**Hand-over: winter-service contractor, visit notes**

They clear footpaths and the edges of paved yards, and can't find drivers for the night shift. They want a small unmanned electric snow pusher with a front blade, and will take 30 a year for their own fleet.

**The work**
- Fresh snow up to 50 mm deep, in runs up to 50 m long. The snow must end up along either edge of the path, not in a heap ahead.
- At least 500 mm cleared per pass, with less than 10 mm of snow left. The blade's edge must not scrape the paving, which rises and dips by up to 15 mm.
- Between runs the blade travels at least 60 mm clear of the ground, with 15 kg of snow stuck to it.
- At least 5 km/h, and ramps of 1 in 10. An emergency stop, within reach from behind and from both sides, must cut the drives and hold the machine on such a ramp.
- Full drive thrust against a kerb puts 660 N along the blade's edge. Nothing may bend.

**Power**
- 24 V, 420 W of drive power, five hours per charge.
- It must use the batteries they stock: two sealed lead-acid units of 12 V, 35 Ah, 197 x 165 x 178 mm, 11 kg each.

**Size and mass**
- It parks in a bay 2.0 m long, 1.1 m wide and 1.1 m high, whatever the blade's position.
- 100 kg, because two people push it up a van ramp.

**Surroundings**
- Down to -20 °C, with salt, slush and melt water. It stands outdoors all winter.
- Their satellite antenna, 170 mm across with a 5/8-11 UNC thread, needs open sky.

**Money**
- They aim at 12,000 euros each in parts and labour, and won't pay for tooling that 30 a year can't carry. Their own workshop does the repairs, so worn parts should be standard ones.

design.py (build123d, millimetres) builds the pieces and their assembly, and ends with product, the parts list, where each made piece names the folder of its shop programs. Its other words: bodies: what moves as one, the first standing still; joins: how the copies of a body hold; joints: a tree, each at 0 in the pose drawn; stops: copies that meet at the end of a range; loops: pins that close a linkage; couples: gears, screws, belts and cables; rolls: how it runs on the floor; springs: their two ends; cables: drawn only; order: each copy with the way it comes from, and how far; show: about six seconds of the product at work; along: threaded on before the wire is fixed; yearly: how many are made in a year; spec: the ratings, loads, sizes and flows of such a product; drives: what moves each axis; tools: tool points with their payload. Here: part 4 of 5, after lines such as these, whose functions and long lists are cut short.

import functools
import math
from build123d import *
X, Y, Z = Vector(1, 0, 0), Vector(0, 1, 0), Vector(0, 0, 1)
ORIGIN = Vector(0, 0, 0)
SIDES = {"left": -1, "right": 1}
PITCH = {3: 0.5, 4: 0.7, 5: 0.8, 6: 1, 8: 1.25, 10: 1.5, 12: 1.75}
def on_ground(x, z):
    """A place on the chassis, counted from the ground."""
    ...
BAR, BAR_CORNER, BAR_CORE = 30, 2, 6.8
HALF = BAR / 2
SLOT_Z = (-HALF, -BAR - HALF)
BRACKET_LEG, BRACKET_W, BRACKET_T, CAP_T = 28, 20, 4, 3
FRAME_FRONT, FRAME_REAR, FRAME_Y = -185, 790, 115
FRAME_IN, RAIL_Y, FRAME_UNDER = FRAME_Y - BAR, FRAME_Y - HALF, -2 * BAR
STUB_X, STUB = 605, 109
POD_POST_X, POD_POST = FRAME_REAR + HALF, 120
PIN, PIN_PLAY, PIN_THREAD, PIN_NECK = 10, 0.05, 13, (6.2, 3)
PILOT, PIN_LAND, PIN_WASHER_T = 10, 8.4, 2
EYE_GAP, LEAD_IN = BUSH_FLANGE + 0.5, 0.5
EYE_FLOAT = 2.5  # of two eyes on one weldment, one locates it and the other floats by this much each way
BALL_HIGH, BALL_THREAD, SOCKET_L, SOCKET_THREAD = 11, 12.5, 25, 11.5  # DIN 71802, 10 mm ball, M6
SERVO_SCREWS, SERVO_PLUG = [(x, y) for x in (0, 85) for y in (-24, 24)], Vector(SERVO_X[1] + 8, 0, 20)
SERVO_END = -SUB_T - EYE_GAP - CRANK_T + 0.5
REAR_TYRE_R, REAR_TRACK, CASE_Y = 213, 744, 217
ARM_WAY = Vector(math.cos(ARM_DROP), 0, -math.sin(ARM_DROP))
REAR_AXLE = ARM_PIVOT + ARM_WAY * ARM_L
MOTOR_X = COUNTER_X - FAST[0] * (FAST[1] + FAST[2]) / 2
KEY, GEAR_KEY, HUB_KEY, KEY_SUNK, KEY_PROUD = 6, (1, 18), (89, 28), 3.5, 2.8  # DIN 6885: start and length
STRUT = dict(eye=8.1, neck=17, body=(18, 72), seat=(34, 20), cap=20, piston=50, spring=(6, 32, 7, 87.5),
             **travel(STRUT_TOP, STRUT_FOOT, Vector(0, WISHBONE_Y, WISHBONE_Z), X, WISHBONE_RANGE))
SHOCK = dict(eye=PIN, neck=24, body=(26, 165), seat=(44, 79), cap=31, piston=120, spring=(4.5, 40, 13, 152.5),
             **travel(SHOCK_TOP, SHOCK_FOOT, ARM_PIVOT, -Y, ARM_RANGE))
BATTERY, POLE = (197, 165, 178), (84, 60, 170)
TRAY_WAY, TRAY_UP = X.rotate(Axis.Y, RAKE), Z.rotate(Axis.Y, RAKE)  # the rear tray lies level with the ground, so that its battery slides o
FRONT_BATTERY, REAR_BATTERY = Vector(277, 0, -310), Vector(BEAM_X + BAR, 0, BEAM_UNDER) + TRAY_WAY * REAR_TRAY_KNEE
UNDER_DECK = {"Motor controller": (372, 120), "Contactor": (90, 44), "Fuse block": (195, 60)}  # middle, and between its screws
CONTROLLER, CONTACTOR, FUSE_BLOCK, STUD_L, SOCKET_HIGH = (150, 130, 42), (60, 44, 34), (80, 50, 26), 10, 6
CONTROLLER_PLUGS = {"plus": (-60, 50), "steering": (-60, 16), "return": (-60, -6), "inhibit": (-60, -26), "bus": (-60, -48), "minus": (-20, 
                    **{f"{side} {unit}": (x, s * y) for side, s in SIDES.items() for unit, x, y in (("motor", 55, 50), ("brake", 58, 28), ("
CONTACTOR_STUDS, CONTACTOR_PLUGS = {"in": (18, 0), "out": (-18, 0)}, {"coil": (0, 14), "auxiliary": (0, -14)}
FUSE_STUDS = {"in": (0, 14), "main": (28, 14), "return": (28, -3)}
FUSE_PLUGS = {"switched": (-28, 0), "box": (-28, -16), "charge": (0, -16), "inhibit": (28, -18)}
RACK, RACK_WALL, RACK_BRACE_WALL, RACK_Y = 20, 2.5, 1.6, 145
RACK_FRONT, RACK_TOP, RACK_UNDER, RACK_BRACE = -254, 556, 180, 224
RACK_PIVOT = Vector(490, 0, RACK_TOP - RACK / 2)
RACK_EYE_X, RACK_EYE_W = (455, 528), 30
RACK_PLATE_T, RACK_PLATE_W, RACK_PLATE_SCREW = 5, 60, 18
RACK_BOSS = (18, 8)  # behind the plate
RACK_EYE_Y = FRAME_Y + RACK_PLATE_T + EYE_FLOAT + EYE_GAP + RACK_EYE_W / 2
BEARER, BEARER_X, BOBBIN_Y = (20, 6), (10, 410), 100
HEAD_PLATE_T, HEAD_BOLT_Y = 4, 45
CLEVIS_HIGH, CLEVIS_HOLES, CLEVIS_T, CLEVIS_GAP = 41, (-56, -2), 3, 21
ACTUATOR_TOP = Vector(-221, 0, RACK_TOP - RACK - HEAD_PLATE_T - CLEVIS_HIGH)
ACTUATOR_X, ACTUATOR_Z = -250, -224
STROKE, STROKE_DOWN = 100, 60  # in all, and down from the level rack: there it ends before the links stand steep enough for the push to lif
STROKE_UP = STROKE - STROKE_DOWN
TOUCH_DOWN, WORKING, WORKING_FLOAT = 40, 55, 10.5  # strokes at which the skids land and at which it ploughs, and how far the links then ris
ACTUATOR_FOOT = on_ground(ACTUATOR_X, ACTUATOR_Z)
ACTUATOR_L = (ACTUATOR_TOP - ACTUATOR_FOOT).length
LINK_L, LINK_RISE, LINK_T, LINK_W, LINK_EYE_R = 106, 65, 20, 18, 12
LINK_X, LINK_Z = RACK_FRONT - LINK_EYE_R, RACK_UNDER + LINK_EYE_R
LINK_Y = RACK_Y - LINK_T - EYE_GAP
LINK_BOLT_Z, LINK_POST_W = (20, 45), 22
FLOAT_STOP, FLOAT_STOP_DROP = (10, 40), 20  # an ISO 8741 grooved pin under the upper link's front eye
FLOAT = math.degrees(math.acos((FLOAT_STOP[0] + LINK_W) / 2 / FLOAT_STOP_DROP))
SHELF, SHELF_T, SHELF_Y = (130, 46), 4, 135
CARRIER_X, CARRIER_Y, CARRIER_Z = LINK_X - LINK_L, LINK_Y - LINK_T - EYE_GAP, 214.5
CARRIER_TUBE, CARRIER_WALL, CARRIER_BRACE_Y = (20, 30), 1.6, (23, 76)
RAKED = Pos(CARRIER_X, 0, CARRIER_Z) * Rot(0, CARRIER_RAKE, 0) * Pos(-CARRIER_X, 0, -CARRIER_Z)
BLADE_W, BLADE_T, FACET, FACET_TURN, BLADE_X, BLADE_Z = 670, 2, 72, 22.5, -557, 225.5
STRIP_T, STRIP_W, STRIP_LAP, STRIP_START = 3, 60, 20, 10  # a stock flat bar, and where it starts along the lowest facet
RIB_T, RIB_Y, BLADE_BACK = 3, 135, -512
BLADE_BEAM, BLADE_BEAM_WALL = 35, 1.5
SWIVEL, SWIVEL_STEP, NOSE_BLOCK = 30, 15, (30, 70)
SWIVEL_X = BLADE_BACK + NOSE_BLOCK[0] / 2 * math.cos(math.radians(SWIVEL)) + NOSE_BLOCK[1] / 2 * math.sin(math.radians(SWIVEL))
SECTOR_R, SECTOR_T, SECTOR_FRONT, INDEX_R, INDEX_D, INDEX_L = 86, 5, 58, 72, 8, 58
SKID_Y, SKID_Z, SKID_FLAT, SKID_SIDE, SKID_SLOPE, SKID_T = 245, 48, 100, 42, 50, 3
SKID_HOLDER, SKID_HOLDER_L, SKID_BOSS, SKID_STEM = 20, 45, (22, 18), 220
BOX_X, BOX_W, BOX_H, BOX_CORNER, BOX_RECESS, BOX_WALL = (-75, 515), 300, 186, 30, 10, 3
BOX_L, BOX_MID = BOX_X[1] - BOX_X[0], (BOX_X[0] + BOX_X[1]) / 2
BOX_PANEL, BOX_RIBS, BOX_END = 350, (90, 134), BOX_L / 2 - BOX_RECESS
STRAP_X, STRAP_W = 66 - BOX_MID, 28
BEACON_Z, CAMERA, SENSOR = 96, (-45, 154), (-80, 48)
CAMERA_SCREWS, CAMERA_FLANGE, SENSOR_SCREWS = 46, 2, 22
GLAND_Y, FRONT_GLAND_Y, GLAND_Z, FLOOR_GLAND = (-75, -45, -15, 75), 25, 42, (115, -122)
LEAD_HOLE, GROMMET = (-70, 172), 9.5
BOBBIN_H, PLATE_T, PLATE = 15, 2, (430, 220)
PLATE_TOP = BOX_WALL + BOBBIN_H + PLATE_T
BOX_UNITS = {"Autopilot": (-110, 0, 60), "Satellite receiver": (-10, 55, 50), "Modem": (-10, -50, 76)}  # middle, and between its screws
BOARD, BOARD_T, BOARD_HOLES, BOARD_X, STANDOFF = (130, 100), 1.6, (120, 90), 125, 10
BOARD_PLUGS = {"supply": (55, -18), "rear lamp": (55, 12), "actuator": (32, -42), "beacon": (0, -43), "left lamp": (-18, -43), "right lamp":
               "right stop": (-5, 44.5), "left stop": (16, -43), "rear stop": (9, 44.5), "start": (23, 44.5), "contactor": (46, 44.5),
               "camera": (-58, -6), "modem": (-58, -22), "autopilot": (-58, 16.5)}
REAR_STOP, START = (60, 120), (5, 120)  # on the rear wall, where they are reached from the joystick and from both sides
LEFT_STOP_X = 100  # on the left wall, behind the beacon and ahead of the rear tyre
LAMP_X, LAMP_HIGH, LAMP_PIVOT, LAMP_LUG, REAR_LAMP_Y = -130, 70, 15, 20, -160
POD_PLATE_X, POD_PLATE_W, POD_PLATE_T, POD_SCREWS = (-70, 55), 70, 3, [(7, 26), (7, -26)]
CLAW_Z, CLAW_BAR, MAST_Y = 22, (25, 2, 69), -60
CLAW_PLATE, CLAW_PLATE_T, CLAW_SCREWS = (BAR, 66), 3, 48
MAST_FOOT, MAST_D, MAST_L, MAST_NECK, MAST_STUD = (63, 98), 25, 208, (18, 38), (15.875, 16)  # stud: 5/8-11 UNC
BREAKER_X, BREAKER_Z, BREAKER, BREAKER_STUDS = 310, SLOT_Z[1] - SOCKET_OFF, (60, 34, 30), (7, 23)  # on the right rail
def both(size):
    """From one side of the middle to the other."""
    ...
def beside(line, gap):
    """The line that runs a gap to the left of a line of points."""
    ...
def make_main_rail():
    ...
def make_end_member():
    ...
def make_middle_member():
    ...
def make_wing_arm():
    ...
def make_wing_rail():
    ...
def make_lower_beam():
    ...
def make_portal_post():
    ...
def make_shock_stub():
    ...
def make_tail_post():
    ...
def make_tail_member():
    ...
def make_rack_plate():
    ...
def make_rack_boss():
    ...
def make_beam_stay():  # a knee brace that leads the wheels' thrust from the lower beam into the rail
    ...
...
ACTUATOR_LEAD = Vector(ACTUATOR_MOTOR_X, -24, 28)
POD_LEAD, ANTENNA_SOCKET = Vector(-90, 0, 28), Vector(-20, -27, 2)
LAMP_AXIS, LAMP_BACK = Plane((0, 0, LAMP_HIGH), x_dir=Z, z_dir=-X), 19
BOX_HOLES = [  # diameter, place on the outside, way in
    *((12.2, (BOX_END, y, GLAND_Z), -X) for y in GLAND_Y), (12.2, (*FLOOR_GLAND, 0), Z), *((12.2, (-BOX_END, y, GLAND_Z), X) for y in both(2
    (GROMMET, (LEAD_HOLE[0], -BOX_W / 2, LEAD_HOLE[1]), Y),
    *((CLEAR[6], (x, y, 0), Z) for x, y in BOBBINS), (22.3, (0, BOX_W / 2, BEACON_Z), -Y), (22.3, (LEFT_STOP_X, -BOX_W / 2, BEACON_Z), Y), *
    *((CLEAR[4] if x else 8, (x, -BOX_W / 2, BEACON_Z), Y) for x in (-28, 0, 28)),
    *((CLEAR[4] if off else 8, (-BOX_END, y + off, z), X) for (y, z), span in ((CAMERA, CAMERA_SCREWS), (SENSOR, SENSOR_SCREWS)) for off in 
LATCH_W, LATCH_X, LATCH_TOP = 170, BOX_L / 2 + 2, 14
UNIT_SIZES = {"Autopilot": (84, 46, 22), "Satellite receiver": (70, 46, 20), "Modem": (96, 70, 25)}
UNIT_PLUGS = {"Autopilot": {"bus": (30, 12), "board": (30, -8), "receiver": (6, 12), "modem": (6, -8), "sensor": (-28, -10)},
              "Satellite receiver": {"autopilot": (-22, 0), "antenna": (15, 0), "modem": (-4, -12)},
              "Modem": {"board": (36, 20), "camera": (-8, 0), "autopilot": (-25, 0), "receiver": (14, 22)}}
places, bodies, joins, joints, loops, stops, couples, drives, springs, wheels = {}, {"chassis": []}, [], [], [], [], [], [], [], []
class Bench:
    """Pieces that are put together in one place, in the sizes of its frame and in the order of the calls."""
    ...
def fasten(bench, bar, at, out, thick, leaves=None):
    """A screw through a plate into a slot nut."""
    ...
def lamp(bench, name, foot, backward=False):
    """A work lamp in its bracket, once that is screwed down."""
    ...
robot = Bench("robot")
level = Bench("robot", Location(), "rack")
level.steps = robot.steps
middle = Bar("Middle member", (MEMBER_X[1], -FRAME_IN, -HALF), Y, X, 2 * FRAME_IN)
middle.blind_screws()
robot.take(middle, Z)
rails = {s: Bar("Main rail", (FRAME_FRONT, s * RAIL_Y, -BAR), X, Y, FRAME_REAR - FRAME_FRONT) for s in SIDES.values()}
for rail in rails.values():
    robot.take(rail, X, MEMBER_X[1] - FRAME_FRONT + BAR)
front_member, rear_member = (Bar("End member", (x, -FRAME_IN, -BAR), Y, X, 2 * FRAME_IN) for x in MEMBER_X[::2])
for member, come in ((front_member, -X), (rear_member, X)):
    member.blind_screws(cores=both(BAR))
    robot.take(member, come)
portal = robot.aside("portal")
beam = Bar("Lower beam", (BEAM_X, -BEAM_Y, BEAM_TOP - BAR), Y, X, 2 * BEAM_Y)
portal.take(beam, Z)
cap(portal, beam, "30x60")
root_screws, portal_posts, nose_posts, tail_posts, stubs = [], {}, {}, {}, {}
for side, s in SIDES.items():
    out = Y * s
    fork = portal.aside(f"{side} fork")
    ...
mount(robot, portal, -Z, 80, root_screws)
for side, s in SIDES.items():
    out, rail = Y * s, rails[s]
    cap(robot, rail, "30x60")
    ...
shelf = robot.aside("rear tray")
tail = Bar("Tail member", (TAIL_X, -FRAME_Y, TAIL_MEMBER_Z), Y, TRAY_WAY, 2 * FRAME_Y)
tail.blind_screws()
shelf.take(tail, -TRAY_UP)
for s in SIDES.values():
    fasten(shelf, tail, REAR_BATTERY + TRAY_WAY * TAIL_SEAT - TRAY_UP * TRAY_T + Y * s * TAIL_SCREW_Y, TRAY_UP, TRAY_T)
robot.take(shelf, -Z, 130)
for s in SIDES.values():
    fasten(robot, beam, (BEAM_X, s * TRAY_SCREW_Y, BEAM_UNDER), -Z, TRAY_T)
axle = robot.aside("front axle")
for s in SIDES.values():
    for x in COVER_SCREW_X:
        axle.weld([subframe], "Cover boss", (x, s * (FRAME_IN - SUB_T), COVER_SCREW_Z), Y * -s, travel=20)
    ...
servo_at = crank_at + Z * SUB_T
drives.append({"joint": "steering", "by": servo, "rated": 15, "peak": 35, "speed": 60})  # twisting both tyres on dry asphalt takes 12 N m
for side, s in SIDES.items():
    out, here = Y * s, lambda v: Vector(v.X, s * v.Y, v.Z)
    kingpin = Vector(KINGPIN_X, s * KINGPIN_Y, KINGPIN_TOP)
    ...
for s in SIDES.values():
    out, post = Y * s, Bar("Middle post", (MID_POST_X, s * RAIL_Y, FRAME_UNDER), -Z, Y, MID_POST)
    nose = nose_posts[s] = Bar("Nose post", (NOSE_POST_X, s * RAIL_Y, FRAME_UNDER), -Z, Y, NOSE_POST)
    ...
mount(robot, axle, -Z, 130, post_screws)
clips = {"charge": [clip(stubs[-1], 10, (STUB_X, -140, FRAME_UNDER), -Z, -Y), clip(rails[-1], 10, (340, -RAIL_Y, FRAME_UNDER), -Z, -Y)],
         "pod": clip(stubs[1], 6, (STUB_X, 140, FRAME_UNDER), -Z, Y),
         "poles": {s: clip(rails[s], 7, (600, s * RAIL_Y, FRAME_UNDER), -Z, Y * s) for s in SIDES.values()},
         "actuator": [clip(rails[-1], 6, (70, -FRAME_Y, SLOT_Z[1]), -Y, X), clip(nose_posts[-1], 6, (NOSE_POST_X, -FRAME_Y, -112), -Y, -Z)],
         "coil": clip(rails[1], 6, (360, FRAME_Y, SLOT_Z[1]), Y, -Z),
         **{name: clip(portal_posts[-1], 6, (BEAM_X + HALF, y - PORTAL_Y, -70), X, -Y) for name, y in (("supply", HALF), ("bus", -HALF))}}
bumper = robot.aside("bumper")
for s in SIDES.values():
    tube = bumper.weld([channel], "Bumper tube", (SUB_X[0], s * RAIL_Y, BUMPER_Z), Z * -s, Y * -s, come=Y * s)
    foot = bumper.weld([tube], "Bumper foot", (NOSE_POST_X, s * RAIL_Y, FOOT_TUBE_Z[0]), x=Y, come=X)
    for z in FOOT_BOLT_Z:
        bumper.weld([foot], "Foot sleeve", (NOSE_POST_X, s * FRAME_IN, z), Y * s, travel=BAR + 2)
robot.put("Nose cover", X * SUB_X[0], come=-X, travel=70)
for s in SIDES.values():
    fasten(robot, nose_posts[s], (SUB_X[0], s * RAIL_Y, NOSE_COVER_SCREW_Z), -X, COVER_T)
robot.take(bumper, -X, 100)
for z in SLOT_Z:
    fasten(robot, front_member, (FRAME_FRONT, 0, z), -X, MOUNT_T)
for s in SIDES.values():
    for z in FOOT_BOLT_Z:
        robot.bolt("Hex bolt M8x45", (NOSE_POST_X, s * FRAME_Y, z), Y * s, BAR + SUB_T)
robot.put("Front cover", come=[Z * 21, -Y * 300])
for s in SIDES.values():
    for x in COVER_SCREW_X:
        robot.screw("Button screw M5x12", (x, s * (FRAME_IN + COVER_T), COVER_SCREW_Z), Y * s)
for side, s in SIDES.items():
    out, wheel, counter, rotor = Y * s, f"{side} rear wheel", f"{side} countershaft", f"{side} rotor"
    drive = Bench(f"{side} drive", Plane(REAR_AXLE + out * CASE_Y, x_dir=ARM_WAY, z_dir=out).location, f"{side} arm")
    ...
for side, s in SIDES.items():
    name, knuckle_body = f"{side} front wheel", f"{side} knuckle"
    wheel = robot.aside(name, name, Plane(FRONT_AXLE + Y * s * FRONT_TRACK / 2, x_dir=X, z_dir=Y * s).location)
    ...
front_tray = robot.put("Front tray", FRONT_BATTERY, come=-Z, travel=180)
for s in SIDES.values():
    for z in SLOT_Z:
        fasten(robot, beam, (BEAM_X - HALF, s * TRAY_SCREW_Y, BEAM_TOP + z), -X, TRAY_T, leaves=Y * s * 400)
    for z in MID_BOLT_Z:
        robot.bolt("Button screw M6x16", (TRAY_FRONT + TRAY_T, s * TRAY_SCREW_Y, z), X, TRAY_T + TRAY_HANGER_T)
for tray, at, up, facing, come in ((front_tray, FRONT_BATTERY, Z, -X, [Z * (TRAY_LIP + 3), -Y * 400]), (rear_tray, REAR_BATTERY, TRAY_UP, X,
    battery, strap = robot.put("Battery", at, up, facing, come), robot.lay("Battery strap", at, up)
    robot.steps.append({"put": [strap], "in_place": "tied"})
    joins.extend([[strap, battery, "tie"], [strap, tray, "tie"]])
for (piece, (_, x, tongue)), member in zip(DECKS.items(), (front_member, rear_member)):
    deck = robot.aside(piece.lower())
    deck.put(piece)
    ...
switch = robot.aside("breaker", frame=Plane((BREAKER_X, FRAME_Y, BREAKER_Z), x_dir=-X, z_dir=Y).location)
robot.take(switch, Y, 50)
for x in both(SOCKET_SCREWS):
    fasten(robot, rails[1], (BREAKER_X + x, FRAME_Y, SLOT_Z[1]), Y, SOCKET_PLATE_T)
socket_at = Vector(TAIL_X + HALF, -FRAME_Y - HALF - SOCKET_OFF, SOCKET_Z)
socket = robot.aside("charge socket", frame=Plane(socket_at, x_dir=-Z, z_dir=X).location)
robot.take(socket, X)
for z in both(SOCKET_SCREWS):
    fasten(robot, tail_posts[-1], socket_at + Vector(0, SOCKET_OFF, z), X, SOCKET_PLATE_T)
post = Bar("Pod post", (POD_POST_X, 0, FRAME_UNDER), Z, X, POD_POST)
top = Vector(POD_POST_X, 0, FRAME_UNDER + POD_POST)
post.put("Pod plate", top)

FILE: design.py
post.screw("Button screw M8x16", top + Z * POD_PLATE_T, Z)
post.put("Corner bracket", top - X * HALF, -X, -Z, travel=30)
fasten(post, post, top - (X + Z) * HALF, -X, BRACKET_T)
post.put("Joystick pod", top + Z * POD_PLATE_T)
post.screw("Button screw M6x16", top - X * BAR - Z * BRACKET_T, -Z)
for x, y in POD_SCREWS:
    post.screw("Button screw M5x12", top + Vector(x, y, 0), -Z)
claw, claw_at = post.aside("claw"), Vector(POD_POST_X, -HALF, CLAW_Z)
claw_bar = claw.weld([claw.put("Claw plate", claw_at, -Y)], "Claw bar", claw_at - Y * CLAW_PLATE_T, -Y)
claw.press(claw_bar, "Tube plug", claw_at - Y * (CLAW_PLATE_T + CLAW_BAR[2]), -Y)
post.take(claw, -Y)
for z in both(CLAW_SCREWS):
    fasten(post, post, claw_at + Z * z, -Y, CLAW_PLATE_T)
robot.take(post, X, 70)
for z in SLOT_Z:
    rear_member.nut((FRAME_REAR, 0, z), X)
    robot.put("Thick washer", (POD_POST_X + HALF, 0, z), X)
    robot.screw("Cap screw M6x40", (POD_POST_X + HALF + 3, 0, z), X)

mast = Bench("mast", Pos(on_ground(POD_POST_X, CLAW_Z) + Y * MAST_Y))
joins.append([mast.put("Mast clamp"), claw_bar, "clamp"])
mast_foot = Vector(MAST_FOOT[0], 0, MAST_FOOT[1])
mast.put("Mast", mast_foot)
mast.unit([("Antenna base", None), ("Antenna dome", None)], mast_foot + Z * (MAST_L + MAST_NECK[1]))
robot.take(mast, -Y, 60)

foot = Vector(STUB_X, REAR_LAMP_Y, 0)
robot.put("Lamp bracket", foot)
fasten(robot, stubs[-1], foot, Z, 2)
lamp(robot, "rear lamp", foot, backward=True)

# The rack and its actuator. With the upper pin out, the rack swings up by 30 degrees over the deck.
rack = level.aside("rack")
crossbar = rack.put("Rack crossbar", (RACK_X, -RACK_INSIDE / 2, RACK_PIVOT.Z), Y, Z)
rack_rails, rack_eyes = [], {}
for s in SIDES.values():
    post = rack.weld([crossbar], "Rack post", (RACK_X, s * RACK_Y, RACK_UNDER), come=Y * s)
    rail = rack.weld([crossbar, post], "Rack rail", (RACK_X, s * RACK_Y, RACK_PIVOT.Z), X, Z, come=Y * s)
    start = Vector(RACK_FRONT + RACK, s * RACK_Y, RACK_TOP - RACK - RACK_DIAGONAL[0] / math.sqrt(2))
    rack.weld([post, rail], "Rack diagonal", start, X + Z, X - Z, come=Y * s)
    rack_eyes[s] = rack.weld([rail], "Rack eye", RACK_PIVOT + Y * s * RACK_EYE_Y, X, Y)
    rack_rails.append(rail)
    for tube, at, way in ((crossbar, (RACK_X, s * HEAD_BOLT_Y, RACK_TOP - RACK), Z), (rail, (LAMP_X, s * RACK_Y, RACK_TOP - RACK), Z),
                          *((post, (RACK_FRONT, s * RACK_Y, LINK_Z + z), X) for z in LINK_BOLT_Z)):
        rack.weld([tube], "Crush sleeve", at, way, travel=RACK + 2)
for x in BEARER_X:
    rack.weld(rack_rails, "Box bearer", (x, 0, RACK_TOP - BEARER[1] / 2), Y, come=Z)
for s, eye in rack_eyes.items():
    rack.bushes([eye], RACK_PIVOT + Y * s * RACK_EYE_Y, Y, RACK_EYE_W)
head = Vector(ACTUATOR_TOP.X, 0, RACK_TOP - RACK - HEAD_PLATE_T)
rack.put("Head plate", head, come=-Z)
for s in SIDES.values():
    rack.bolt("Hex bolt M6x35", (RACK_X, s * HEAD_BOLT_Y, RACK_TOP), Z, RACK + HEAD_PLATE_T)
rack.put("Actuator clevis", head, -Z)
for x in CLEVIS_HOLES:
    rack.bolt("Hex bolt M6x16", head + Vector(x, 0, HEAD_PLATE_T), Z, HEAD_PLATE_T + CLEVIS_T)
for side, s in SIDES.items():
    foot = Vector(LAMP_X, s * RACK_Y, RACK_TOP)
    rack.put("Lamp bracket", foot)
    rack.bolt("Button screw M6x30", foot + Z * 2, Z, RACK + 2)
    lamp(rack, f"{side} lamp", foot)
level.take(rack, Z, 420)
for y in both(RACK_EYE_W + 2 * EYE_GAP + EYE_FLOAT):  # the left eye locates the rack
    level.put("Shim pack", RACK_PIVOT - Y * (RACK_EYE_Y + y + EYE_FLOAT / 2), Y, come=-Z if y < 0 else -Y, travel=25, body="chassis")
for s in SIDES.values():
    level.pivot(50, RACK_PIVOT + Y * s * (FRAME_Y + RACK_PLATE_T - PILOT), Y * s, "chassis", land=RACK_PLATE_T + RACK_BOSS[1] - PILOT)
level.joint("rack", "chassis", RACK_PIVOT, Y)

actuator = level.aside("actuator", "actuator", Plane(ACTUATOR_FOOT, x_dir=Y.cross(ACTUATOR_TOP - ACTUATOR_FOOT), z_dir=ACTUATOR_TOP - ACTUATOR_FOOT).location)
actuator.steps = robot.steps
barrel, _, ram = actuator.unit([("Actuator body", None), ("Actuator collar", None), ("Actuator rod", "lift")], come=-X, travel=110)
cheek = -Y * (CLEVIS_GAP / 2 + CLEVIS_T)
robot.bolt("Cap screw M6x35", Vector(ACTUATOR_X, 0, ACTUATOR_Z) + cheek, -Y, CLEVIS_GAP + 2 * CLEVIS_T)
level.bolt("Cap screw M6x35", ACTUATOR_TOP + cheek, -Y, CLEVIS_GAP + 2 * CLEVIS_T)
actuator.joint("actuator", "chassis", ORIGIN, Y)
actuator.joint("lift", "actuator", Z * ACTUATOR_TUBE, Z, "slide", range=[-STROKE_DOWN, STROKE_UP])
actuator.loop(["lift", "rack"], Z * ACTUATOR_L, Y)
drives.append({"joint": "lift", "by": [barrel, ram], "rated": 750, "peak": 1000, "speed": 12, "brake": True})

# The float links and the carrier
for side, s in SIDES.items():
    hanger = level.aside(f"{side} link post")
    post = hanger.put("Link post", (LINK_X, s * RACK_Y + LINK_T / 2, LINK_Z), -Y)
    shelf = hanger.weld([post], "Link shelf", (RACK_FRONT, s * SHELF_Y, RACK_UNDER - SHELF_T), come=-Z)
    for z in (0, LINK_RISE):
        hanger.bushes([post], Vector(LINK_X, s * RACK_Y, LINK_Z + z), Y, LINK_T)
    level.take(hanger, -X)
    for z in LINK_BOLT_Z:
        level.bolt("Hex bolt M6x50", (RACK_FRONT - LINK_POST_W, s * RACK_Y, LINK_Z + z), -X, LINK_POST_W + RACK)
    for name, z in (("float" if s < 0 else "right lower link", LINK_Z), (f"{side} upper link", LINK_Z + LINK_RISE)):
        link, rear, front = level.aside(name, name), Vector(LINK_X, s * LINK_Y, z), Vector(CARRIER_X, s * LINK_Y, z)
        bar = link.put("Float link", rear - Y * s * LINK_T / 2, Y * s)
        link.bushes([bar], front, Y, LINK_T)
        level.take(link, Z)
        level.pivot(35, rear + Y * s * (LINK_T / 2 - PILOT), Y * s, name)
        if name == "float":
            level.joint(name, "rack", rear, Y, range=[0, round(FLOAT, 1)], after={"lift": -TOUCH_DOWN}, holds_by="load")
            level.joint("carrier", name, front, Y)
            stops.append({"joint": name, "at": 0, "between": [bar, shelf]})
            stops.append({"joint": name, "at": round(FLOAT, 1), "between": ["Float link-2", "Float stop-1"]})
        else:
            level.joint(name, "rack", rear, Y)
            level.loop([name, "carrier"], front, Y)

carrier = level.aside("carrier", "carrier", RAKED)
sides = level.aside("carrier", "carrier")
sides.steps = carrier.steps
swivel = Vector(SWIVEL_X, 0, CARRIER_Z)
crossbar = carrier.put("Carrier crossbar", (CARRIER_X, LINK_T / 2 - CARRIER_Y, CARRIER_Z), Y)
spine = carrier.weld([crossbar], "Carrier spine", swivel + X * NOSE_BLOCK[0] / 2, X, Y, come=-X)
nose = carrier.weld([spine], "Carrier nose", swivel, Y, come=-X)
uprights = {}
for s in SIDES.values():
    uprights[s] = sides.weld([crossbar], "Carrier upright", (CARRIER_X, s * (CARRIER_Y - LINK_T / 2), LINK_Z), Y * s, X * -s)
    start = swivel + Vector(NOSE_BLOCK[0] / 2, s * CARRIER_BRACE_Y[0], 0)
    carrier.weld([crossbar, nose], "Carrier brace", start, X.rotate(Axis.Z, s * BRACE_TURN), Y * s, come=Z)
for s, upright in uprights.items():
    sides.press(upright, "Float stop", (CARRIER_X, s * (CARRIER_Y - LINK_T / 2), LINK_Z + LINK_RISE - FLOAT_STOP_DROP), Y * s, travel=LINK_T + 2)
carrier.bushes([nose], swivel, Z, CARRIER_TUBE[1])
level.take(carrier, -X)
for s in SIDES.values():
    for z in (0, LINK_RISE):
        level.pivot(35, Vector(CARRIER_X, s * (CARRIER_Y + LINK_T / 2 - PILOT), LINK_Z + z), Y * s, "carrier")

# The blade. Its beam, sectors and skids stand square to the swivel.
raked = level.aside("robot", frame=RAKED)
raked.steps = robot.steps
blade, back = level.aside("blade", "blade"), raked.aside("blade", "blade")
back.steps = blade.steps
face_at = Vector(BLADE_X, 0, BLADE_Z)
face = blade.put("Blade face", face_at)
ribs = [blade.weld([face], "Inner rib", face_at + Y * (s * RIB_Y + RIB_T / 2), -Y, come=X) for s in SIDES.values()]
blade_beam = back.weld(ribs, "Blade beam", (BLADE_BACK - BLADE_BEAM / 2, RIB_T - BLADE_W / 2, CARRIER_Z), Y, come=X)
for s in SIDES.values():
    blade.weld([face, blade_beam], "End rib", face_at + Y * (s * (BLADE_W - RIB_T) / 2 + RIB_T / 2), -Y, come=Y * s)
    back.weld([blade_beam], "Skid holder", (BLADE_BACK + SKID_HOLDER / 2, s * SKID_Y, CARRIER_Z), come=X)
upper_sector = back.weld([blade_beam], "Upper sector", swivel + Z * BLADE_BEAM / 2, come=X)
back.weld([blade_beam], "Lower sector", swivel - Z * (BLADE_BEAM / 2 + SECTOR_T), come=X)
lap = beside(blade_line(STRIP_START), BLADE_T)[-1]
blade.put("Edge strip", face_at + Vector(lap[0], 0, lap[1]), X - Z, -X - Z, come=-X - Z, travel=60)
for place in strip_bolts():
    blade.bolt("Button screw M6x16", face_at + place, (Z - X).normalized(), BLADE_T + STRIP_T)
for side, s in SIDES.items():
    skid = back.aside(f"{side} skid", frame=Pos(BLADE_BACK + SKID_HOLDER / 2, s * SKID_Y, 0))
    skid.put("Skid", Z * SKID_Z)
    skid.put("Skid stem", Z * (SKID_Z + SKID_T + SKID_STEM))
    skid.put("Nut M12", Z * (SKID_Z + SKID_T + SKID_BOSS[1]), travel=210)
    skid.put("Nut M12", Z * (CARRIER_Z - SKID_HOLDER_L / 2), -Z, come=Z, travel=110)
    back.take(skid, -Z, 200)
    back.put("Nut M12", (BLADE_BACK + SKID_HOLDER / 2, s * SKID_Y, CARRIER_Z + SKID_HOLDER_L / 2), travel=50)
raked.take(blade, -X, 120)
raked.fork_pin(45, swivel - Z * (BLADE_BEAM / 2 + SECTOR_T), Z, "blade")
pin_at = swivel + Vector(INDEX_R, 0, BLADE_BEAM / 2 + SECTOR_T)
pin = raked.put("Index pin", pin_at, travel=INDEX_L + 2, body="index pin")
raked.joint("index pin", "carrier", pin_at - Z * BLADE_BEAM / 2, Z, "slide", range=[0, INDEX_L + 2], comes_out=True)
raked.joint("blade", "carrier", swivel, Z, range=[-SWIVEL, SWIVEL], after={"index pin": INDEX_L + 2}, holds_by=[pin, upper_sector])
stops.append({"joint": "index pin", "at": 0, "between": [pin, upper_sector]})
stops.extend({"joint": "blade", "at": s * SWIVEL, "between": [blade_beam, nose]} for s in SIDES.values())

# The box, wired on the bench
box = level.aside("box", frame=Pos(BOX_MID, 0, RACK_TOP))
tub = box.put("Box")
box.unit([("Beacon base", None), ("Beacon lens", None)], (0, -BOX_W / 2, BEACON_Z), -Y)
for x in both(56):
    box.screw("Button screw M4x10", (x, BOX_WALL - BOX_W / 2, BEACON_Z), Y)
box.put("Obstacle sensor", (-BOX_END, *SENSOR), -X)
for off in both(SENSOR_SCREWS):
    box.screw("Button screw M4x10", (BOX_WALL - BOX_END, SENSOR[0] + off, SENSOR[1]), X)
box.put("Camera", (-BOX_END, *CAMERA), -X)
for off in both(CAMERA_SCREWS):
    box.bolt("Button screw M4x12", (-BOX_END - CAMERA_FLANGE, CAMERA[0] + off, CAMERA[1]), -X, CAMERA_FLANGE + BOX_WALL)
for _, place, way in BOX_HOLES[:len(GLAND_Y) + 3]:
    box.put("Gland", place, -way)
    box.put("Gland nut", Vector(place) + way * BOX_WALL, way, travel=12)
box.put("Grommet", (LEAD_HOLE[0], -BOX_W / 2, LEAD_HOLE[1]), -Y, travel=12)
level.take(box, Z)
box = box.aside("inside")
box.steps = robot.steps
for x, y in BOBBINS:
    box.put("Bobbin", (x, y, BOX_WALL), travel=BOX_H)
plate = box.aside("equipment", frame=Pos(0, 0, PLATE_TOP))
tray = plate.put("Equipment plate", -Z * PLATE_T)
for x, y in BOARD_POSTS:
    plate.press(tray, "Standoff", (x, y, -PLATE_T), come=-Z)
plate.put("Interface board", (BOARD_X, 0, STANDOFF - PLATE_T))
for x, y in BOARD_POSTS:
    plate.screw("Cap screw M3x6", (x, y, STANDOFF - PLATE_T + BOARD_T), Z)
for name, (x, y, span) in BOX_UNITS.items():
    plate.put(name, (x, y, 0))
    for end in both(span):
        plate.screw("Button screw M4x8", (x + end, y, -PLATE_T), -Z)
box.take(plate, Z, BOX_H)
for x, y in BOBBINS:
    box.screw("Button screw M6x10", (x, y, PLATE_TOP), Z)
for piece, at, out in (("Stop button", (0, BOX_W / 2, BEACON_Z), Y), ("Stop button", (LEFT_STOP_X, -BOX_W / 2, BEACON_Z), -Y), ("Stop button", (BOX_END, *REAR_STOP), X), ("Start button", (BOX_END, *START), X)):
    box.put(piece, at, out, travel=80)
    box.put("Button nut", Vector(at) - out * BOX_WALL, -out, travel=45)
strap = box.lay("Box strap", X * STRAP_X)
box.steps.append({"put": [strap], "in_place": "tied"})
joins.extend([strap, held, "tie"] for held in (tub, *rack_rails))
box.put("Lid seal", Z * BOX_H)
lid = box.put("Lid", Z * BOX_H)
for k in (1, -1):
    latch = box.put("Latch", (k * LATCH_X, 0, BOX_H), x=X * k, come=X * k, travel=30)
    joins.extend([[latch, lid, "clamp"], [latch, tub, "clamp"]])

# ---------------------------------------------------------------- cables


def cable(d, *courses, finish="black rubber"):
    """Lays a cable along corners, each rounded as widely as its two legs allow. It passes from one body to the next within a bend."""
    held, corners = zip(*(corner for course in courses for corner in course))
    legs = [b - a for a, b in zip(corners, corners[1:])]
    turns = [0, *(math.tan(math.radians(a.get_angle(b)) / 2) for a, b in zip(legs, legs[1:])), 0]
    radii = [min(leg.length / max(a + b, 0.01), 25 * d) for leg, a, b in zip(legs, turns, turns[1:])]
    cuts = [0, *(turn * min(pair) for turn, *pair in zip(turns[1:], radii, radii[1:])), 0]
    through = []
    for k, leg in enumerate(legs):
        for at in (cuts[k], leg.length - cuts[k + 1]):
            place = corners[k] + leg.normalized() * at
            if through and (place - through[-1][1]).length < d:
                if len(through) == 1:
                    continue
                through.pop()
            through.append([held[k], place, leg.normalized()])
    cables.append({"d": d, "finish": finish, "through": through})


def drop(unit, terminal, z):
    """From a terminal of a unit under the deck, straight down to z."""
    size, plugs, studs = {"Motor controller": (CONTROLLER, CONTROLLER_PLUGS, {}), "Contactor": (CONTACTOR, CONTACTOR_PLUGS, CONTACTOR_STUDS),
                          "Fuse block": (FUSE_BLOCK, FUSE_PLUGS, FUSE_STUDS)}[unit]
    x, y = {**plugs, **studs}[terminal]
    return robot.course(*((UNDER_DECK[unit][0] + x, y, at) for at in (-size[2] - (SOCKET_HIGH if terminal in plugs else STUD_L), z)))


def front_pole(s, z):
    pole = FRONT_BATTERY + Vector(-POLE[0], s * POLE[1], POLE[2])
    return robot.course(pole, (pole.X, pole.Y, z))


def rear_lead(s):
    """From a pole of the rear battery, out under the rail and forward through its clip."""
    pole = REAR_BATTERY + TRAY_WAY * POLE[0] + TRAY_UP * (POLE[2] - 5) + Y * s * (POLE[1] + 7)
    return robot.course(pole, pole + Y * s * 46) + clips["poles"][s][::-s] + robot.course((520, s * 126, -86), (440, s * 122, -96))


def breaker_stud(k, reach):
    stud = Vector(BREAKER_X - BREAKER[0] / 2 - STUD_L, FRAME_Y - BREAKER_STUDS[k], BREAKER_Z)
    return robot.course(stud, stud - X * reach)


def board_plug(name, z):
    x, y = BOARD_PLUGS[name]
    return box.course((BOARD_X + x, y, PLATE_TOP - PLATE_T + STANDOFF + BOARD_T), (BOARD_X + x, y, z))


def unit_plug(name, plug, z):
    """From a socket on top of a unit in the box, straight up to z."""
    middle = Vector(*BOX_UNITS[name][:2], PLATE_TOP) + Vector(*UNIT_PLUGS[name][plug], UNIT_SIZES[name][2] + SOCKET_HIGH)
    return box.course(middle, (middle.X, middle.Y, z))


def rear_button(y, z):
    return box.course(*((BOX_END - reach, y, z) for reach in (42, 75)))


def rear_gland(k, inside, outside):
    return box.course(*((BOX_END + x, GLAND_Y[k], GLAND_Z) for x in (-inside, -10, 23, outside)))


# Rails
#   24 V traction, 60 A: two batteries in series > main fuse > keyed isolator > contactor > motor controller; 10 mm2.
#   24 V charging, 10 A: socket > fuse block, on the batteries' side of the isolator, so that it charges with the key out. A third core inhibits the controller while the plug is in.
#   24 V auxiliary, 10 A: from behind the isolator > fuse block > interface board (4.8 A at most); 1.5 mm2.
#   5 V, 3 A: step-down converter on the interface board > autopilot (with receiver and range sensor), modem and camera.
# Loads
#   Wheel motors, 28 A peak each: the controller's two channels, by 2 x 4 mm2.
#   Brakes, 0.4 A each: the controller's brake outputs, whose feed is looped through the contactor's auxiliary contact.
#     They close when the contactor drops, even while the rolling motors keep the controller alive.
#   Steering servo, 3 A: the controller's auxiliary output and CAN bus, on which it reports its angle.
#   Encoders, 5 V: the controller's encoder inputs. Joystick pod and autopilot: its CAN bus.
#   Lift actuator, 2.5 A: reversing relays on the interface board, which reads its potentiometer and stops it at the height asked for; its limit switches are built in.
#   Three work lamps and the beacon, 1.4 A: three MOSFETs on the interface board.
#   Modem: a serial line to the autopilot for routes, commands, the radio stop and telemetry, and another to the receiver for RTK corrections.
#   Stop circuit: all three stop buttons in series > self-holding relay on the interface board > the contactor's coil (0.2 A) and the coils of the lift's relays.
#     A radio stop, a lost link or a flat battery drops the relay too. Only the start button pulls it in again, and the autopilot reads its state.
# On the interface board only leads of one pin-out share a kind of plug: the four lamps', and the modem's and the camera's.
# Each cable is a sheath with all the cores of its load; the single cores between batteries and controller are drawn one by one.
# Plugs, ring lugs and their rubber boots are left out
cables, RED = [], "#a8231b rubber"
cable(7, rear_lead(-1), robot.course((380, -96, -108), (300, -62, -112)), front_pole(-1, -104)[::-1], finish=RED)
cable(7, front_pole(1, -104), drop("Fuse block", "in", -72)[::-1], finish=RED)
cable(7, drop("Fuse block", "main", BREAKER_Z), breaker_stud(1, 38)[::-1], finish=RED)
cable(7, breaker_stud(0, 65), robot.course((150, 50, -88)), drop("Contactor", "in", -88)[::-1], finish=RED)
cable(7, drop("Contactor", "out", -118), robot.course((190, 28, -120)), drop("Motor controller", "plus", -110)[::-1], finish=RED)
cable(7, rear_lead(1), drop("Motor controller", "minus", -92)[::-1])
cable(5, drop("Motor controller", "return", -74), drop("Fuse block", "return", -70)[::-1])
tap = Vector(UNDER_DECK["Contactor"][0] + CONTACTOR_STUDS["in"][0] + 6, 0, -CONTACTOR[2] - STUD_L / 2)
cable(4, robot.course(tap, tap + X * 18, tap + Vector(28, 0, -26)), drop("Fuse block", "switched", -66)[::-1], finish=RED)
cable(3, drop("Fuse block", "inhibit", -62), drop("Motor controller", "inhibit", -66)[::-1])
cable(6, robot.course(servo_at + SERVO_PLUG, (140, 0, servo_at.Z + SERVO_PLUG.Z), (140, 0, -102), (250, 4, -100)), drop("Motor controller", "steering", -98)[::-1])
for side, s in SIDES.items():
    motor = Bench(side, Plane(REAR_AXLE + Y * s * CASE_Y + ARM_WAY * MOTOR_X, x_dir=ARM_WAY, z_dir=Y * s).location, f"{side} arm")
    for unit, d, (reach, z), out, upper, lower in (("motor", 9, MOTOR_LEAD, 34, (440, 76, -140), (436, 78, -222)),
                                                   ("brake", 4, BRAKE_LEAD, 30, (452, 72, -150), (452, 78, -232)),
                                                   ("encoder", 4, ENCODER_LEAD, 56, (463, 70, -150), (462, 78, -226))):
        cable(d, drop("Motor controller", f"{side} {unit}", -100 - 2 * (9 - d)), robot.course(*((x, s * y, z) for x, y, z in (upper, lower))),
              motor.course((-reach - out, 0, z), (-reach, 0, z)))
cable(10, robot.course(socket_at - X * 15, socket_at - X * 45), clips["charge"][0], robot.course((500, -150, -128), (425, -130, -90)), clips["charge"][1],
      robot.course((250, -50, -100)), drop("Fuse block", "charge", -96)[::-1])
cable(6, robot.course(POD_LEAD + Vector(POD_POST_X, 0, FRAME_UNDER + POD_POST + POD_PLATE_T), (715, 0, 25), (682, 145, 20), (680, 152, -66)),
      clips["pod"][::-1][1:], robot.course((480, 136, -108), (400, 110, -112)), drop("Motor controller", "pod", -116)[::-1])
cable(2, robot.course(*(socket_at + Vector(x, y, z) for x, y, z in ((58, 0, -14), (52, 0, -70), (12, 0, -70), (10, 0, -14)))), finish="stainless steel")  # the cap's chain
cable(4, drop("Contactor", "auxiliary", -62), robot.course((160, -36, -56)), drop("Motor controller", "brake feed", -68)[::-1])

# From the chassis to the box, past the rack's pivot
cable(6, drop("Fuse block", "box", -84), robot.course((135, -70, -115), (135, -140, -142), (225, -255, -198), (345, -290, -196), (446, -282, -140), (446, -192, -138)),
      clips["supply"][::-1], robot.course((455, -185, 22), (600, -128, 22)),
      rear_gland(0, 42, 75)[::-1], box.course((BOX_END - 70, -50, 78)), board_plug("supply", 68)[::-1])
cable(6, drop("Motor controller", "bus", -82), robot.course((225, -110, -72), (205, -160, -120), (215, -245, -186), (340, -280, -184), (424, -266, -122)),
      clips["bus"][::-1], robot.course((438, -170, 28), (570, -135, 12), (625, -85, 22)),
      rear_gland(1, 36, 95)[::-1], box.course((BOX_END - 42, -30, 125), (40, 20, 130)), unit_plug("Autopilot", "bus", 120)[::-1])
cable(6, drop("Contactor", "coil", -104), robot.course((170, 84, -112), (345, 124, -126)), clips["coil"][::-1], robot.course((448, 136, -52), (452, 170, 22), (590, 120, 22)),
      rear_gland(3, 40, 80)[::-1], box.course((BOX_END - 70, 62, 72)), board_plug("contactor", 72)[::-1])
cable(5, board_plug("rear lamp", 70), rear_gland(2, 45, 50), robot.course((570, -85, 62), (555, REAR_LAMP_Y, 55), (STUB_X - LAMP_BACK, REAR_LAMP_Y, 55)))
cable(6, board_plug("actuator", 75), box.course(*((*FLOOR_GLAND, z) for z in (75, 10, -23, -52))),
      robot.course((290, -138, 6), (150, -140, 16), (88, -124, 14)), clips["actuator"][0][::-1], robot.course((60, -128, -138)), clips["actuator"][1][::-1],
      robot.course((-158, -126, -165), (-146, -128, -280), (-225, -70, -268)),
      actuator.course(ACTUATOR_LEAD - Y * 40, ACTUATOR_LEAD))

# In and on the box
for side, s in SIDES.items():
    back, y = Vector(LAMP_X + LAMP_BACK, s * RACK_Y, RACK_TOP + 55), s * FRONT_GLAND_Y
    cable(4, board_plug(f"{side} lamp", 80 + 8 * s), box.course((20, y - 10, 80 + 8 * s), (-190, y + 20 * s, 70), *((x - BOX_END, y, GLAND_Z) for x in (40, 10, -23, -42))),
          level.course((LAMP_X + 30, s * 95, RACK_TOP + 10), back + Vector(22, 0, -45), back + X * 22, back))
cable(4, board_plug("right stop", BEACON_Z), box.course((0, 75, BEACON_Z), (0, BOX_W / 2 - 42, BEACON_Z)))
cable(4, board_plug("left stop", BEACON_Z), box.course((LEFT_STOP_X, -75, BEACON_Z), (LEFT_STOP_X, 42 - BOX_W / 2, BEACON_Z)))
cable(4, board_plug("rear stop", REAR_STOP[1]), rear_button(*REAR_STOP)[::-1])
cable(4, board_plug("start", 104), rear_button(*START)[::-1])
cable(4, board_plug("beacon", BEACON_Z), box.course((0, -110, BEACON_Z), (0, -BOX_W / 2, BEACON_Z)))
cable(4, board_plug("modem", 72), unit_plug("Modem", "board", 72)[::-1])
cable(5, board_plug("autopilot", 72), unit_plug("Autopilot", "board", 72)[::-1])
cable(4, unit_plug("Satellite receiver", "autopilot", 66), unit_plug("Autopilot", "receiver", 66)[::-1])
cable(4, unit_plug("Modem", "autopilot", 68), unit_plug("Autopilot", "modem", 66)[::-1])
cable(4, unit_plug("Modem", "receiver", 66), unit_plug("Satellite receiver", "modem", 62)[::-1])
cable(4, box.course((-BOX_END, *SENSOR), (40 - BOX_END, *SENSOR), (-190, -60, 85)), unit_plug("Autopilot", "sensor", 85)[::-1])
for off, along, end in ((-1.8, -100, unit_plug("Modem", "camera", 120)), (1.8, -10, board_plug("camera", 140))):
    cable(3, box.course(*((x, CAMERA[0] + off, CAMERA[1]) for x in (-BOX_END, 10 - BOX_END, along))), end[::-1])
aerial = mast_foot + ANTENNA_SOCKET + Z * (MAST_L + MAST_NECK[1])
cable(3, mast.course(aerial, aerial - Z * 40, mast_foot + Vector(-4, -15, 150), mast_foot + Vector(-4, -15, 30), (15, -18, 85), (-70, -18, 50)), robot.course((675, -70, 20), (640, -60, 70)),
      box.course((BOX_L / 2 + 45, -90, 15), (BOX_L / 2 - 12, -156, 50), (190, -160, 176), *((LEAD_HOLE[0], y, LEAD_HOLE[1]) for y in (-163, -151, -146, -115))),
      unit_plug("Satellite receiver", "antenna", 150)[::-1])

# ---------------------------------------------------------------- list of pieces

MILD, STEEL, SHAFT, GEAR, SHEET, SOLID, PROFILE = "mild steel S235", "structural steel S355", "steel C45", "case-hardening steel 16MnCr5", "aluminium 5052-H32", "aluminium 6061-T6", "aluminium 6063-T6"
BLACK, GREY, BLACK_PLASTIC, CREAM = "#18191c paint", "#46494e paint", "#17181a plastic", "#e4d9b4 paint"
MADE = {
    (PROFILE, "aluminium"): ["Main rail", "End member", "Middle member", "Wing arm", "Wing rail", "Nose post", "Middle post", "Lower beam", "Portal post", "Shock stub",
                             "Tail post", "Tail member", "Pod post"],
    (SHEET, "aluminium"): ["Deck", "Rear deck", "Front tray", "Front cover", "Nose cover", "Equipment plate"],
    (SHEET, BLACK): ["Rear tray"],
    (SOLID, "aluminium"): ["Gear case", "Gear cover"],
    (SOLID, BLACK): ["Front hub", "Mast"],
    (MILD, BLACK): ["Pod plate", "Socket plate", "Claw plate", "Claw bar", "Cover boss", "Crush sleeve", "Foot sleeve"],
    (STEEL, BLACK): ["Rack plate", "Rack boss", "Beam stay", "Tray hanger", "Strut bar", "Stub axle", "Subframe", "Wishbone hanger", "Upper strut lug", "Lower strut lug", "Steering stop", "Bell crank",
                     "Wishbone tube", "Wishbone eye", "Wishbone plate", "Kingpin boss", "Left knuckle", "Right knuckle", "Bumper foot", "Bumper tube", "Actuator mount",
                     "Mount foot", "Mount cheek", "Arm fork", "Fork plate", "Left shock angle", "Right shock angle", "Shock cheek", "Rack post", "Rack rail", "Rack diagonal", "Rack crossbar",
                     "Rack eye", "Box bearer", "Head plate", "Link post", "Link shelf", "Float link", "Carrier upright", "Carrier crossbar", "Carrier spine", "Carrier brace",
                     "Carrier nose"],
    (STEEL, GREY): ["Blade face", "End rib", "Inner rib", "Blade beam", "Upper sector", "Lower sector", "Skid holder", "Edge strip"],
    (STEEL, "zinc steel"): ["Tie rod", "Bearing spacer"],
    (SHAFT, BLACK): ["Rear hub"],
    (SHAFT, "zinc steel"): ["Rear axle"],
    (SHAFT, "steel"): ["Gear ring"],
    ("stainless steel 304", "stainless steel"): ["Seal sleeve"],
    (GEAR, "steel"): ["Axle gear", "Fast gear", "Countershaft"],
    ("spring steel", "zinc steel"): ["Front spring"],
    ("spring steel", "#a8231b paint"): ["Rear spring"],
    ("FR4", "green"): ["Interface board"],
}


def female(d, start, way, depth, pitch=None):
    return {"male": False, "d": d, "pitch": pitch or PITCH[d], "from": Vector(start), "to": Vector(start) + way * depth}


def male(d, start, way, length, pitch=None):
    return {**female(d, start, way, length, pitch), "male": True}


def bought(name, finish, grams, *threads, **more):
    return {"bought": name, "finish": finish, **({"grams": grams} if grams else {}), **({"threads": list(threads)} if threads else {}), **more}


MOTOR, ENCODER = "brushed DC motor 24 V 210 W 3000 rpm with flange and 13-tooth pinion, IP66", "Hall encoder cap 5 V, two channels, potted, with gasket, IP67"
BRAKE, WORK_LAMP = "enclosed spring-applied brake 24 V 10 W 2 N m with release lever and gasket, IP66", "LED work lamp 24 V 10 W, IP67"
ACTUATOR = f"linear actuator 24 V 2.5 A 750 N, stroke {STROKE}, self-locking, with limit switches and potentiometer, IP66"
SERVO = "geared servo 24 V 3 A, 15 N m, 35 N m peak, 10 rpm, with angle sensor and CAN, IP67"
WHEEL_BEARING = "sealed deep-groove ball bearing 6202-2RS C3, 15 x 35 x 11"
BEACON, ANTENNA, BALL_JOINT = "amber LED beacon 24 V 3 W", "multi-band GNSS antenna, 5/8-11 mount", "ball joint DIN 71802 C10 M6"
pieces = {name: {"folder": name.lower().replace(" ", "_"), "material": material, "finish": finish} for (material, finish), names in MADE.items() for name in names}
pieces.update({
    "Slot nut": bought("slot nut M6 for slot 8, with spring ball", "zinc steel", 8, female(6, -Z * 0.5, -Z, 6.5), material="steel"),
    "Corner bracket": bought("die-cast corner bracket 28 x 28 for profile 30", "aluminium", 15, material="aluminium"),
    "Corner bracket M8": bought("die-cast corner bracket 28 x 28 for profile 30, one hole for M8", "aluminium", 15, material="aluminium"),
    "Bush": bought("flanged plain bush 10 x 14 x 10, flange 19 x 2, fitted bore C11, self-lubricating fibre-filled polyamide", "#3a3c40 plastic", 1.5, material="PA6-GF30"),
    "Shim pack": bought("shim rings DIN 988 10 x 16, 2.5 thick in all", "stainless steel", 2.4, material="stainless steel"),
    "Support ring": bought("support ring DIN 988 15 x 21 x 1.5", "stainless steel", 2, material="stainless steel"),
    "Wheel washer": bought("washer DIN 9021 M12", "zinc steel", 22, material="steel"),
    "End cap 30x30": bought("profile end cap 30 x 30, ribbed peg", "#c5ccd0 plastic", 3, material="PA6"),
    "End cap 30x60": bought("profile end cap 30 x 60, ribbed pegs", "#c5ccd0 plastic", 6, material="PA6"),
    "Thick washer": bought("washer DIN 7349 M6", "zinc steel", 5, material="steel"),
    "Tube plug": bought("ribbed plug for 25 x 2 tube", BLACK_PLASTIC, 3, material="HDPE"),
    "Large washer": bought("washer DIN 9021 M8", "zinc steel", 6, material="steel"),
    "Cable clip 6": bought("rubber-lined clip DIN 3016, 6 x 12", "black rubber", 5, material="steel"),
    "Cable clip 10": bought("rubber-lined clip DIN 3016, 10 x 12", "black rubber", 7, material="steel"),
    "Cable clip 7": bought("rubber-lined clip DIN 3016, 7 x 12", "black rubber", 5, material="steel"),
    "Grommet": bought("slit grommet for a 3 mm lead in a 9.5 mm hole", "black rubber", 1, material="rubber EPDM"),
    "Lid seal": bought("closed-cell EPDM foam seal 6 x 4, joined to a ring", "black rubber", 7, material="foam"),
    "Breaker": bought("battery isolator with thermal breaker, 32 V 60 A, removable key, IP67", BLACK_PLASTIC, 120, male(20, ORIGIN, Z, 14, 1.5)),
    "Hub washer": bought("washer DIN 7349 M12", "zinc steel", 27, material="steel"),
    "Dowel": {"bought": "ISO2338 5x16"},
    "Float stop": bought("grooved pin ISO 8741 10 x 40, grooved over half its length", "stainless steel", 24, material="stainless steel"),
    "Gear key": bought("parallel key DIN 6885 A 6 x 6 x 18", "steel", 4, material="steel"),
    "Hub key": bought("parallel key DIN 6885 A 6 x 6 x 28", "steel", 8, material="steel"),
    "Shaft seal": bought("radial shaft seal DIN 3760 25 x 40 x 7", "black rubber", 10, material="rubber NBR"),
    "Index pin": bought("self-locking ball-lock pin 8 x 50 with push button", "stainless steel", 33, material="stainless steel"),
    "Skid": bought("round plough shoe 154 mm, pressed steel, with M12 boss", BLACK, 600, female(12, Z * SKID_T, Z, SKID_BOSS[1]), material="steel"),
    "Skid stem": bought("threaded rod DIN 976 M12 x 220, grade 10.9, zinc flake", "zinc steel", 160, male(12, ORIGIN, -Z, SKID_STEM), material="steel"),
    "Ball stud": bought(BALL_JOINT, "zinc steel", 9, male(6, Z * BALL_HIGH, Z, BALL_THREAD), material="steel"),
    "Ball socket": bought(BALL_JOINT, "zinc steel", 17, female(6, X * SOCKET_L, -X, SOCKET_THREAD), material="steel"),
    "Outer ring 6202": bought(WHEEL_BEARING, "steel", 32, material="steel"),
    "Inner ring 6202": bought(WHEEL_BEARING, "steel", 13, material="steel"),
    "Front rim inner": bought("pressed split rim 6 inch, inner half", BLACK, 520, material="steel"),
    "Front rim outer": bought("pressed split rim 6 inch, outer half with valve", BLACK, 540, material="steel"),
    "Front tyre": bought("pneumatic tyre 3.00-6 with tube, block tread", "black rubber", 1250, material="rubber NR"),
    "Rear rim inner": bought("pressed split rim 8 x 6 inch, inner half", CREAM, 1250, material="steel"),
    "Rear rim outer": bought("pressed split rim 8 x 6 inch, outer half with valve", CREAM, 1260, material="steel"),
    "Rear tyre": bought("pneumatic tyre 17 x 8.00-8 with tube, chevron lugs", "black rubber", 4300, material="rubber NR"),
    "Motor stator": bought(MOTOR, BLACK, 1670, *(female(4, p + Z * MOTOR_TAIL, Z, 8) for p in BRAKE_BOLTS)),
    "Motor rotor": bought(MOTOR, "steel", 950),
    "Brake body": bought(BRAKE, "zinc steel", 480, *(female(3, p + Z * BRAKE_TAIL, Z, 7) for p in ENCODER_BOLTS)),
    "Brake disc": bought(BRAKE, "steel", 50),
    "Encoder body": bought(ENCODER, BLACK_PLASTIC, 25),
    "Encoder magnet": bought("ring magnet, 16 poles, on a hub for an 8 mm shaft", "steel", 8, female(3, Vector(MAGNET_D / 2, 0, MAGNET_Z), -X, 6), material="steel"),
    "Servo case": bought(SERVO, BLACK, 950, *(female(6, (x, y, 0), Z, 12) for x, y in SERVO_SCREWS)),
    "Servo output": bought(SERVO, "stainless steel", 150, female(8, Z * SERVO_END, Z, 16)),
    "Actuator body": bought(ACTUATOR, "aluminium", 780),
    "Actuator collar": bought(ACTUATOR, BLACK_PLASTIC, 10),
    "Actuator rod": bought(ACTUATOR, "stainless steel", 130),
    "Actuator clevis": bought("mounting bracket for linear actuator, 6 mm pin", "zinc steel", 120, material="steel"),
    "Battery": bought("sealed lead-acid battery 12 V 35 Ah", "#222b38 plastic", 11000),
    "Battery strap": bought("lashing strap 25 mm", "black fabric", 35, material="fabric"),
    "Motor controller": bought("two-channel DC motor controller 24 V 2 x 28 A with separately fed brake outputs, 5 A auxiliary output, encoder inputs, charger inhibit and CAN, potted, IP67", "aluminium", 750),
    "Contactor": bought("sealed contactor 24 V 80 A, coil 4 W, with normally open auxiliary contact 2 A, IP67", BLACK_PLASTIC, 180),
    "Fuse block": bought("sealed fuse block 32 V: 60 A main, 10 A charger, 10 A box on a feed of its own, IP67", BLACK_PLASTIC, 90),

    "Charge socket": bought("charging socket 24 V 10 A with inhibit pin and cap, IP67", BLACK_PLASTIC, 45, male(20, ORIGIN, -Z, 18, 1.5)),
    "Socket nut": bought("panel nut M20 x 1.5", BLACK_PLASTIC, 4, female(20, ORIGIN, Z, 6, 1.5), material="PA6"),
    "Joystick pod": bought("wheelchair joystick unit 24 V with key switch", "#232529 plastic", 480, *(female(5, (x, y, 0), Z, 10) for x, y in POD_SCREWS), female(6, X * -BAR, Z, 10)),
    "Mast clamp": bought("claw clamp with double-socket arm, 1 inch balls", BLACK_PLASTIC, 280, male(8, mast_foot, Z, 14)),
    "Antenna base": bought(ANTENNA, BLACK_PLASTIC, 300, female(MAST_STUD[0], Z * 4.5, Z, MAST_STUD[1] - 0.5, 25.4 / 11)),
    "Antenna dome": bought(ANTENNA, "#eef0f2 plastic", 110),
    "Lamp housing": bought(WORK_LAMP, BLACK, 240),
    "Lamp reflector": bought(WORK_LAMP, "chrome", 20),
    "Lamp lens": bought(WORK_LAMP, "clear", 15),
    "Lamp bracket": bought("foot bracket for work lamp", "stainless steel", 20, material="stainless steel"),
    "Box": bought("ribbed storage box 590 x 300 x 190, drilled", "#30343a plastic", 1500, material="PP"),
    "Lid": bought("lid for storage box", "#77797a plastic", 650, material="PP"),
    "Latch": bought("spring clip latch for storage box", "#77797a plastic", 45, material="PP"),
    "Box strap": bought("lashing strap 28 mm", "#c3e04a fabric", 45, material="fabric"),
    "Beacon base": bought(BEACON, BLACK_PLASTIC, 60, *(female(4, X * x, Z, 9) for x in both(56))),
    "Beacon lens": bought(BEACON, "#e8820c plastic", 40),
    "Stop button": bought("emergency stop button 22 mm, latching, two normally closed contacts in series, 24 V 3 A, IP65", "#c0281e plastic", 55, male(22, ORIGIN, -Z, 16, 1)),
    "Start button": bought("flush start button 22 mm, one normally open contact, 24 V 3 A, IP65", "#2456a8 plastic", 35, male(22, ORIGIN, -Z, 16, 1)),
    "Button nut": bought("panel nut M22 x 1", BLACK_PLASTIC, 4, female(22, ORIGIN, Z, 6, 1), material="PA6"),
    "Camera": bought("video camera 5 V 2 W with flange, IP67", BLACK_PLASTIC, 45),
    "Obstacle sensor": bought("lidar range sensor 5 V 1 W, IP67", BLACK_PLASTIC, 50, *(female(4, X * x, Z, 9) for x in both(SENSOR_SCREWS))),
    "Gland": {"bought": "GLAND M12", "finish": BLACK_PLASTIC},
    "Gland nut": bought("panel nut M12 x 1.5", BLACK_PLASTIC, 1, female(12, ORIGIN, Z, 5, 1.5), material="PA6"),
    "Bobbin": bought("vibration mount 20 x 15, M6 male and female", "black rubber", 18, male(6, ORIGIN, -Z, 10), female(6, Z * BOBBIN_H, -Z, 9)),
    "Standoff": {"bought": "STANDOFF M3x10"},
    "Autopilot": bought("autopilot with inertial sensor and compass, 5 V 3 W", BLACK_PLASTIC, 75),
    "Satellite receiver": bought("RTK GNSS receiver 5 V 1 W", "aluminium", 70),
    "Modem": bought("LTE modem with radio and video link and two serial ports, 5 V 4 W", BLACK_PLASTIC, 170),
})
for name, (_, span) in UNDER_DECK.items():
    pieces[name]["threads"] = [female(5, X * x, -Z, 10) for x in both(span)]
for name, (_, _, span) in BOX_UNITS.items():
    pieces[name]["threads"] = [female(4, X * x, Z, 9) for x in both(span)]
for kind, unit, grams in (("Front", STRUT, (110, 30, 45)), ("Rear", SHOCK, (330, 55, 130))):
    damper, seat = f"oil damper {unit['length']:.0f} mm between eyes, with spring seat and end stops", Z * (unit["length"] - unit["cap"])
    pieces[f"{kind} damper body"] = bought(damper, "zinc steel" if unit is STRUT else BLACK, grams[0], material="steel")
    pieces[f"{kind} damper rod"] = bought(damper, "chrome", grams[1], male(6, seat, Z, 8), material="steel")
    pieces[f"{kind} spring cap"] = bought(f"damper eye with spring seat {unit['seat'][0]} mm, M6", "zinc steel" if unit is STRUT else BLACK, grams[2], female(6, seat, Z, 10), material="steel")
# Screws with no locknut or patch go in with medium threadlocker, which is left out
STANDARDS = {"Button screw": "ISO7380", "Cap screw": "ISO4762", "Set screw": "ISO4026", "Hex bolt": "ISO4017", "Locknut": "ISO10511", "Nut": "ISO4032", "Inner ring": "BEARING", "Outer ring": "BEARING"}
for name in places:
    kind, _, size = name.rpartition(" ")
    if kind in STANDARDS:
        pieces.setdefault(name, {"bought": f"{STANDARDS[kind]} {size}"})
    elif kind == "Shoulder screw":
        length = int(size.partition("x")[2])
        pieces[name] = bought(f"shoulder screw ISO 7379 {size} M8, grade 12.9, zinc flake, with locking patch", "zinc steel", 14 + round(0.6 * length), male(8, -Z * (length + PIN_NECK[1]), -Z, PIN_THREAD - PIN_NECK[1]), material="steel")


def filled(steps):
    """The steps without those that put nothing."""
    return [{**step, "steps": filled(step["steps"])} if "group" in step else step for step in steps if step.get("put", True)]


def copies(name, piece):
    return [place * piece for place in places[name]]


if __name__ == "__main__":
    assembly = Compound(children=[
        *copies("Middle member", make_middle_member()),  # Middle member
        *copies("Button screw M8x16", make_button_screw(8, 16)),  # Button screw M8x16
        *copies("Main rail", make_main_rail()),  # Main rail
        *copies("End member", make_end_member()),  # End member
        *copies("Lower beam", make_lower_beam()),  # Lower beam
        *copies("End cap 30x60", make_end_cap(2)),  # End cap 30x60
        *copies("Arm fork", make_arm_fork()),  # Arm fork
        *copies("Fork plate", make_fork_plate()),  # Fork plate
        *copies("Slot nut", make_slot_nut()),  # Slot nut
        *copies("Button screw M6x12", make_button_screw(6, 12)),  # Button screw M6x12
        *copies("Portal post", make_portal_post()),  # Portal post
        *copies("Corner bracket", make_corner_bracket()),  # Corner bracket
        *copies("Wing arm", make_wing_arm()),  # Wing arm
        *copies("Beam stay", make_beam_stay()),  # Beam stay
        *copies("Rack plate", make_rack_plate()),  # Rack plate
        *copies("Rack boss", make_rack_boss()),  # Rack boss
        *copies("Wing rail", make_wing_rail()),  # Wing rail
        *copies("End cap 30x30", make_end_cap(1)),  # End cap 30x30
        *copies("Shock stub", make_shock_stub()),  # Shock stub
        *copies("Left shock angle", make_left_shock_angle()),  # Left shock angle
        *copies("Shock cheek", make_shock_cheek()),  # Shock cheek
        *copies("Hex bolt M8x20", make_hex_bolt(8, 20)),  # Hex bolt M8x20
        *copies("Locknut M8", make_locknut(8)),  # Locknut M8
        *copies("Tail post", make_tail_post()),  # Tail post
        *copies("Corner bracket M8", make_corner_bracket(8)),  # Corner bracket M8
        *copies("Right shock angle", make_right_shock_angle()),  # Right shock angle
        *copies("Rear tray", make_rear_tray()),  # Rear tray
        *copies("Tail member", make_tail_member()),  # Tail member
        *copies("Button screw M6x10", make_button_screw(6, 10)),  # Button screw M6x10
        *copies("Subframe", make_subframe()),  # Subframe
        *copies("Wishbone hanger", make_wishbone_hanger()),  # Wishbone hanger
        *copies("Strut bar", make_strut_bar()),  # Strut bar
        *copies("Cover boss", make_cover_boss()),  # Cover boss
        *copies("Upper strut lug", make_upper_strut_lug()),  # Upper strut lug
        *copies("Steering stop", make_steering_stop()),  # Steering stop
        *copies("Servo case", make_servo_case()),  # Servo case
        *copies("Servo output", make_servo_output()),  # Servo output
        *copies("Gear key", make_key(GEAR_KEY[1])),  # Gear key
        *copies("Bell crank", make_bell_crank()),  # Bell crank
        *copies("Large washer", make_washer(PIN_LAND, 24, PIN_WASHER_T)),  # Large washer
        *copies("Left knuckle", make_left_knuckle()),  # Left knuckle
        *copies("Stub axle", make_stub_axle()),  # Stub axle
        *copies("Tie rod", make_tie_rod()),  # Tie rod
        *copies("Nut M6", make_nut(6)),  # Nut M6
        *copies("Ball socket", make_ball_socket()),  # Ball socket
        *copies("Ball stud", make_ball_stud()),  # Ball stud
        *copies("Locknut M6", make_locknut(6)),  # Locknut M6
        *copies("Wishbone tube", make_wishbone_tube()),  # Wishbone tube
        *copies("Wishbone eye", make_wishbone_eye()),  # Wishbone eye
        *copies("Wishbone plate", make_wishbone_plate()),  # Wishbone plate
        *copies("Kingpin boss", make_kingpin_boss()),  # Kingpin boss
        *copies("Lower strut lug", make_lower_strut_lug()),  # Lower strut lug
        *copies("Bush", make_bush()),  # Bush
        *copies("Front damper body", make_damper_body(STRUT)),  # Front damper body
        *copies("Front damper rod", make_damper_rod(STRUT)),  # Front damper rod
        *copies("Front spring", make_front_spring()),  # Front spring
        *copies("Front spring cap", make_spring_cap(STRUT)),  # Front spring cap
        *copies("Cap screw M8x35", make_cap_screw(8, 35)),  # Cap screw M8x35
        *copies("Shoulder screw 10x100", make_shoulder_screw(100)),  # Shoulder screw 10x100
        *copies("Shoulder screw 10x30", make_shoulder_screw(30)),  # Shoulder screw 10x30
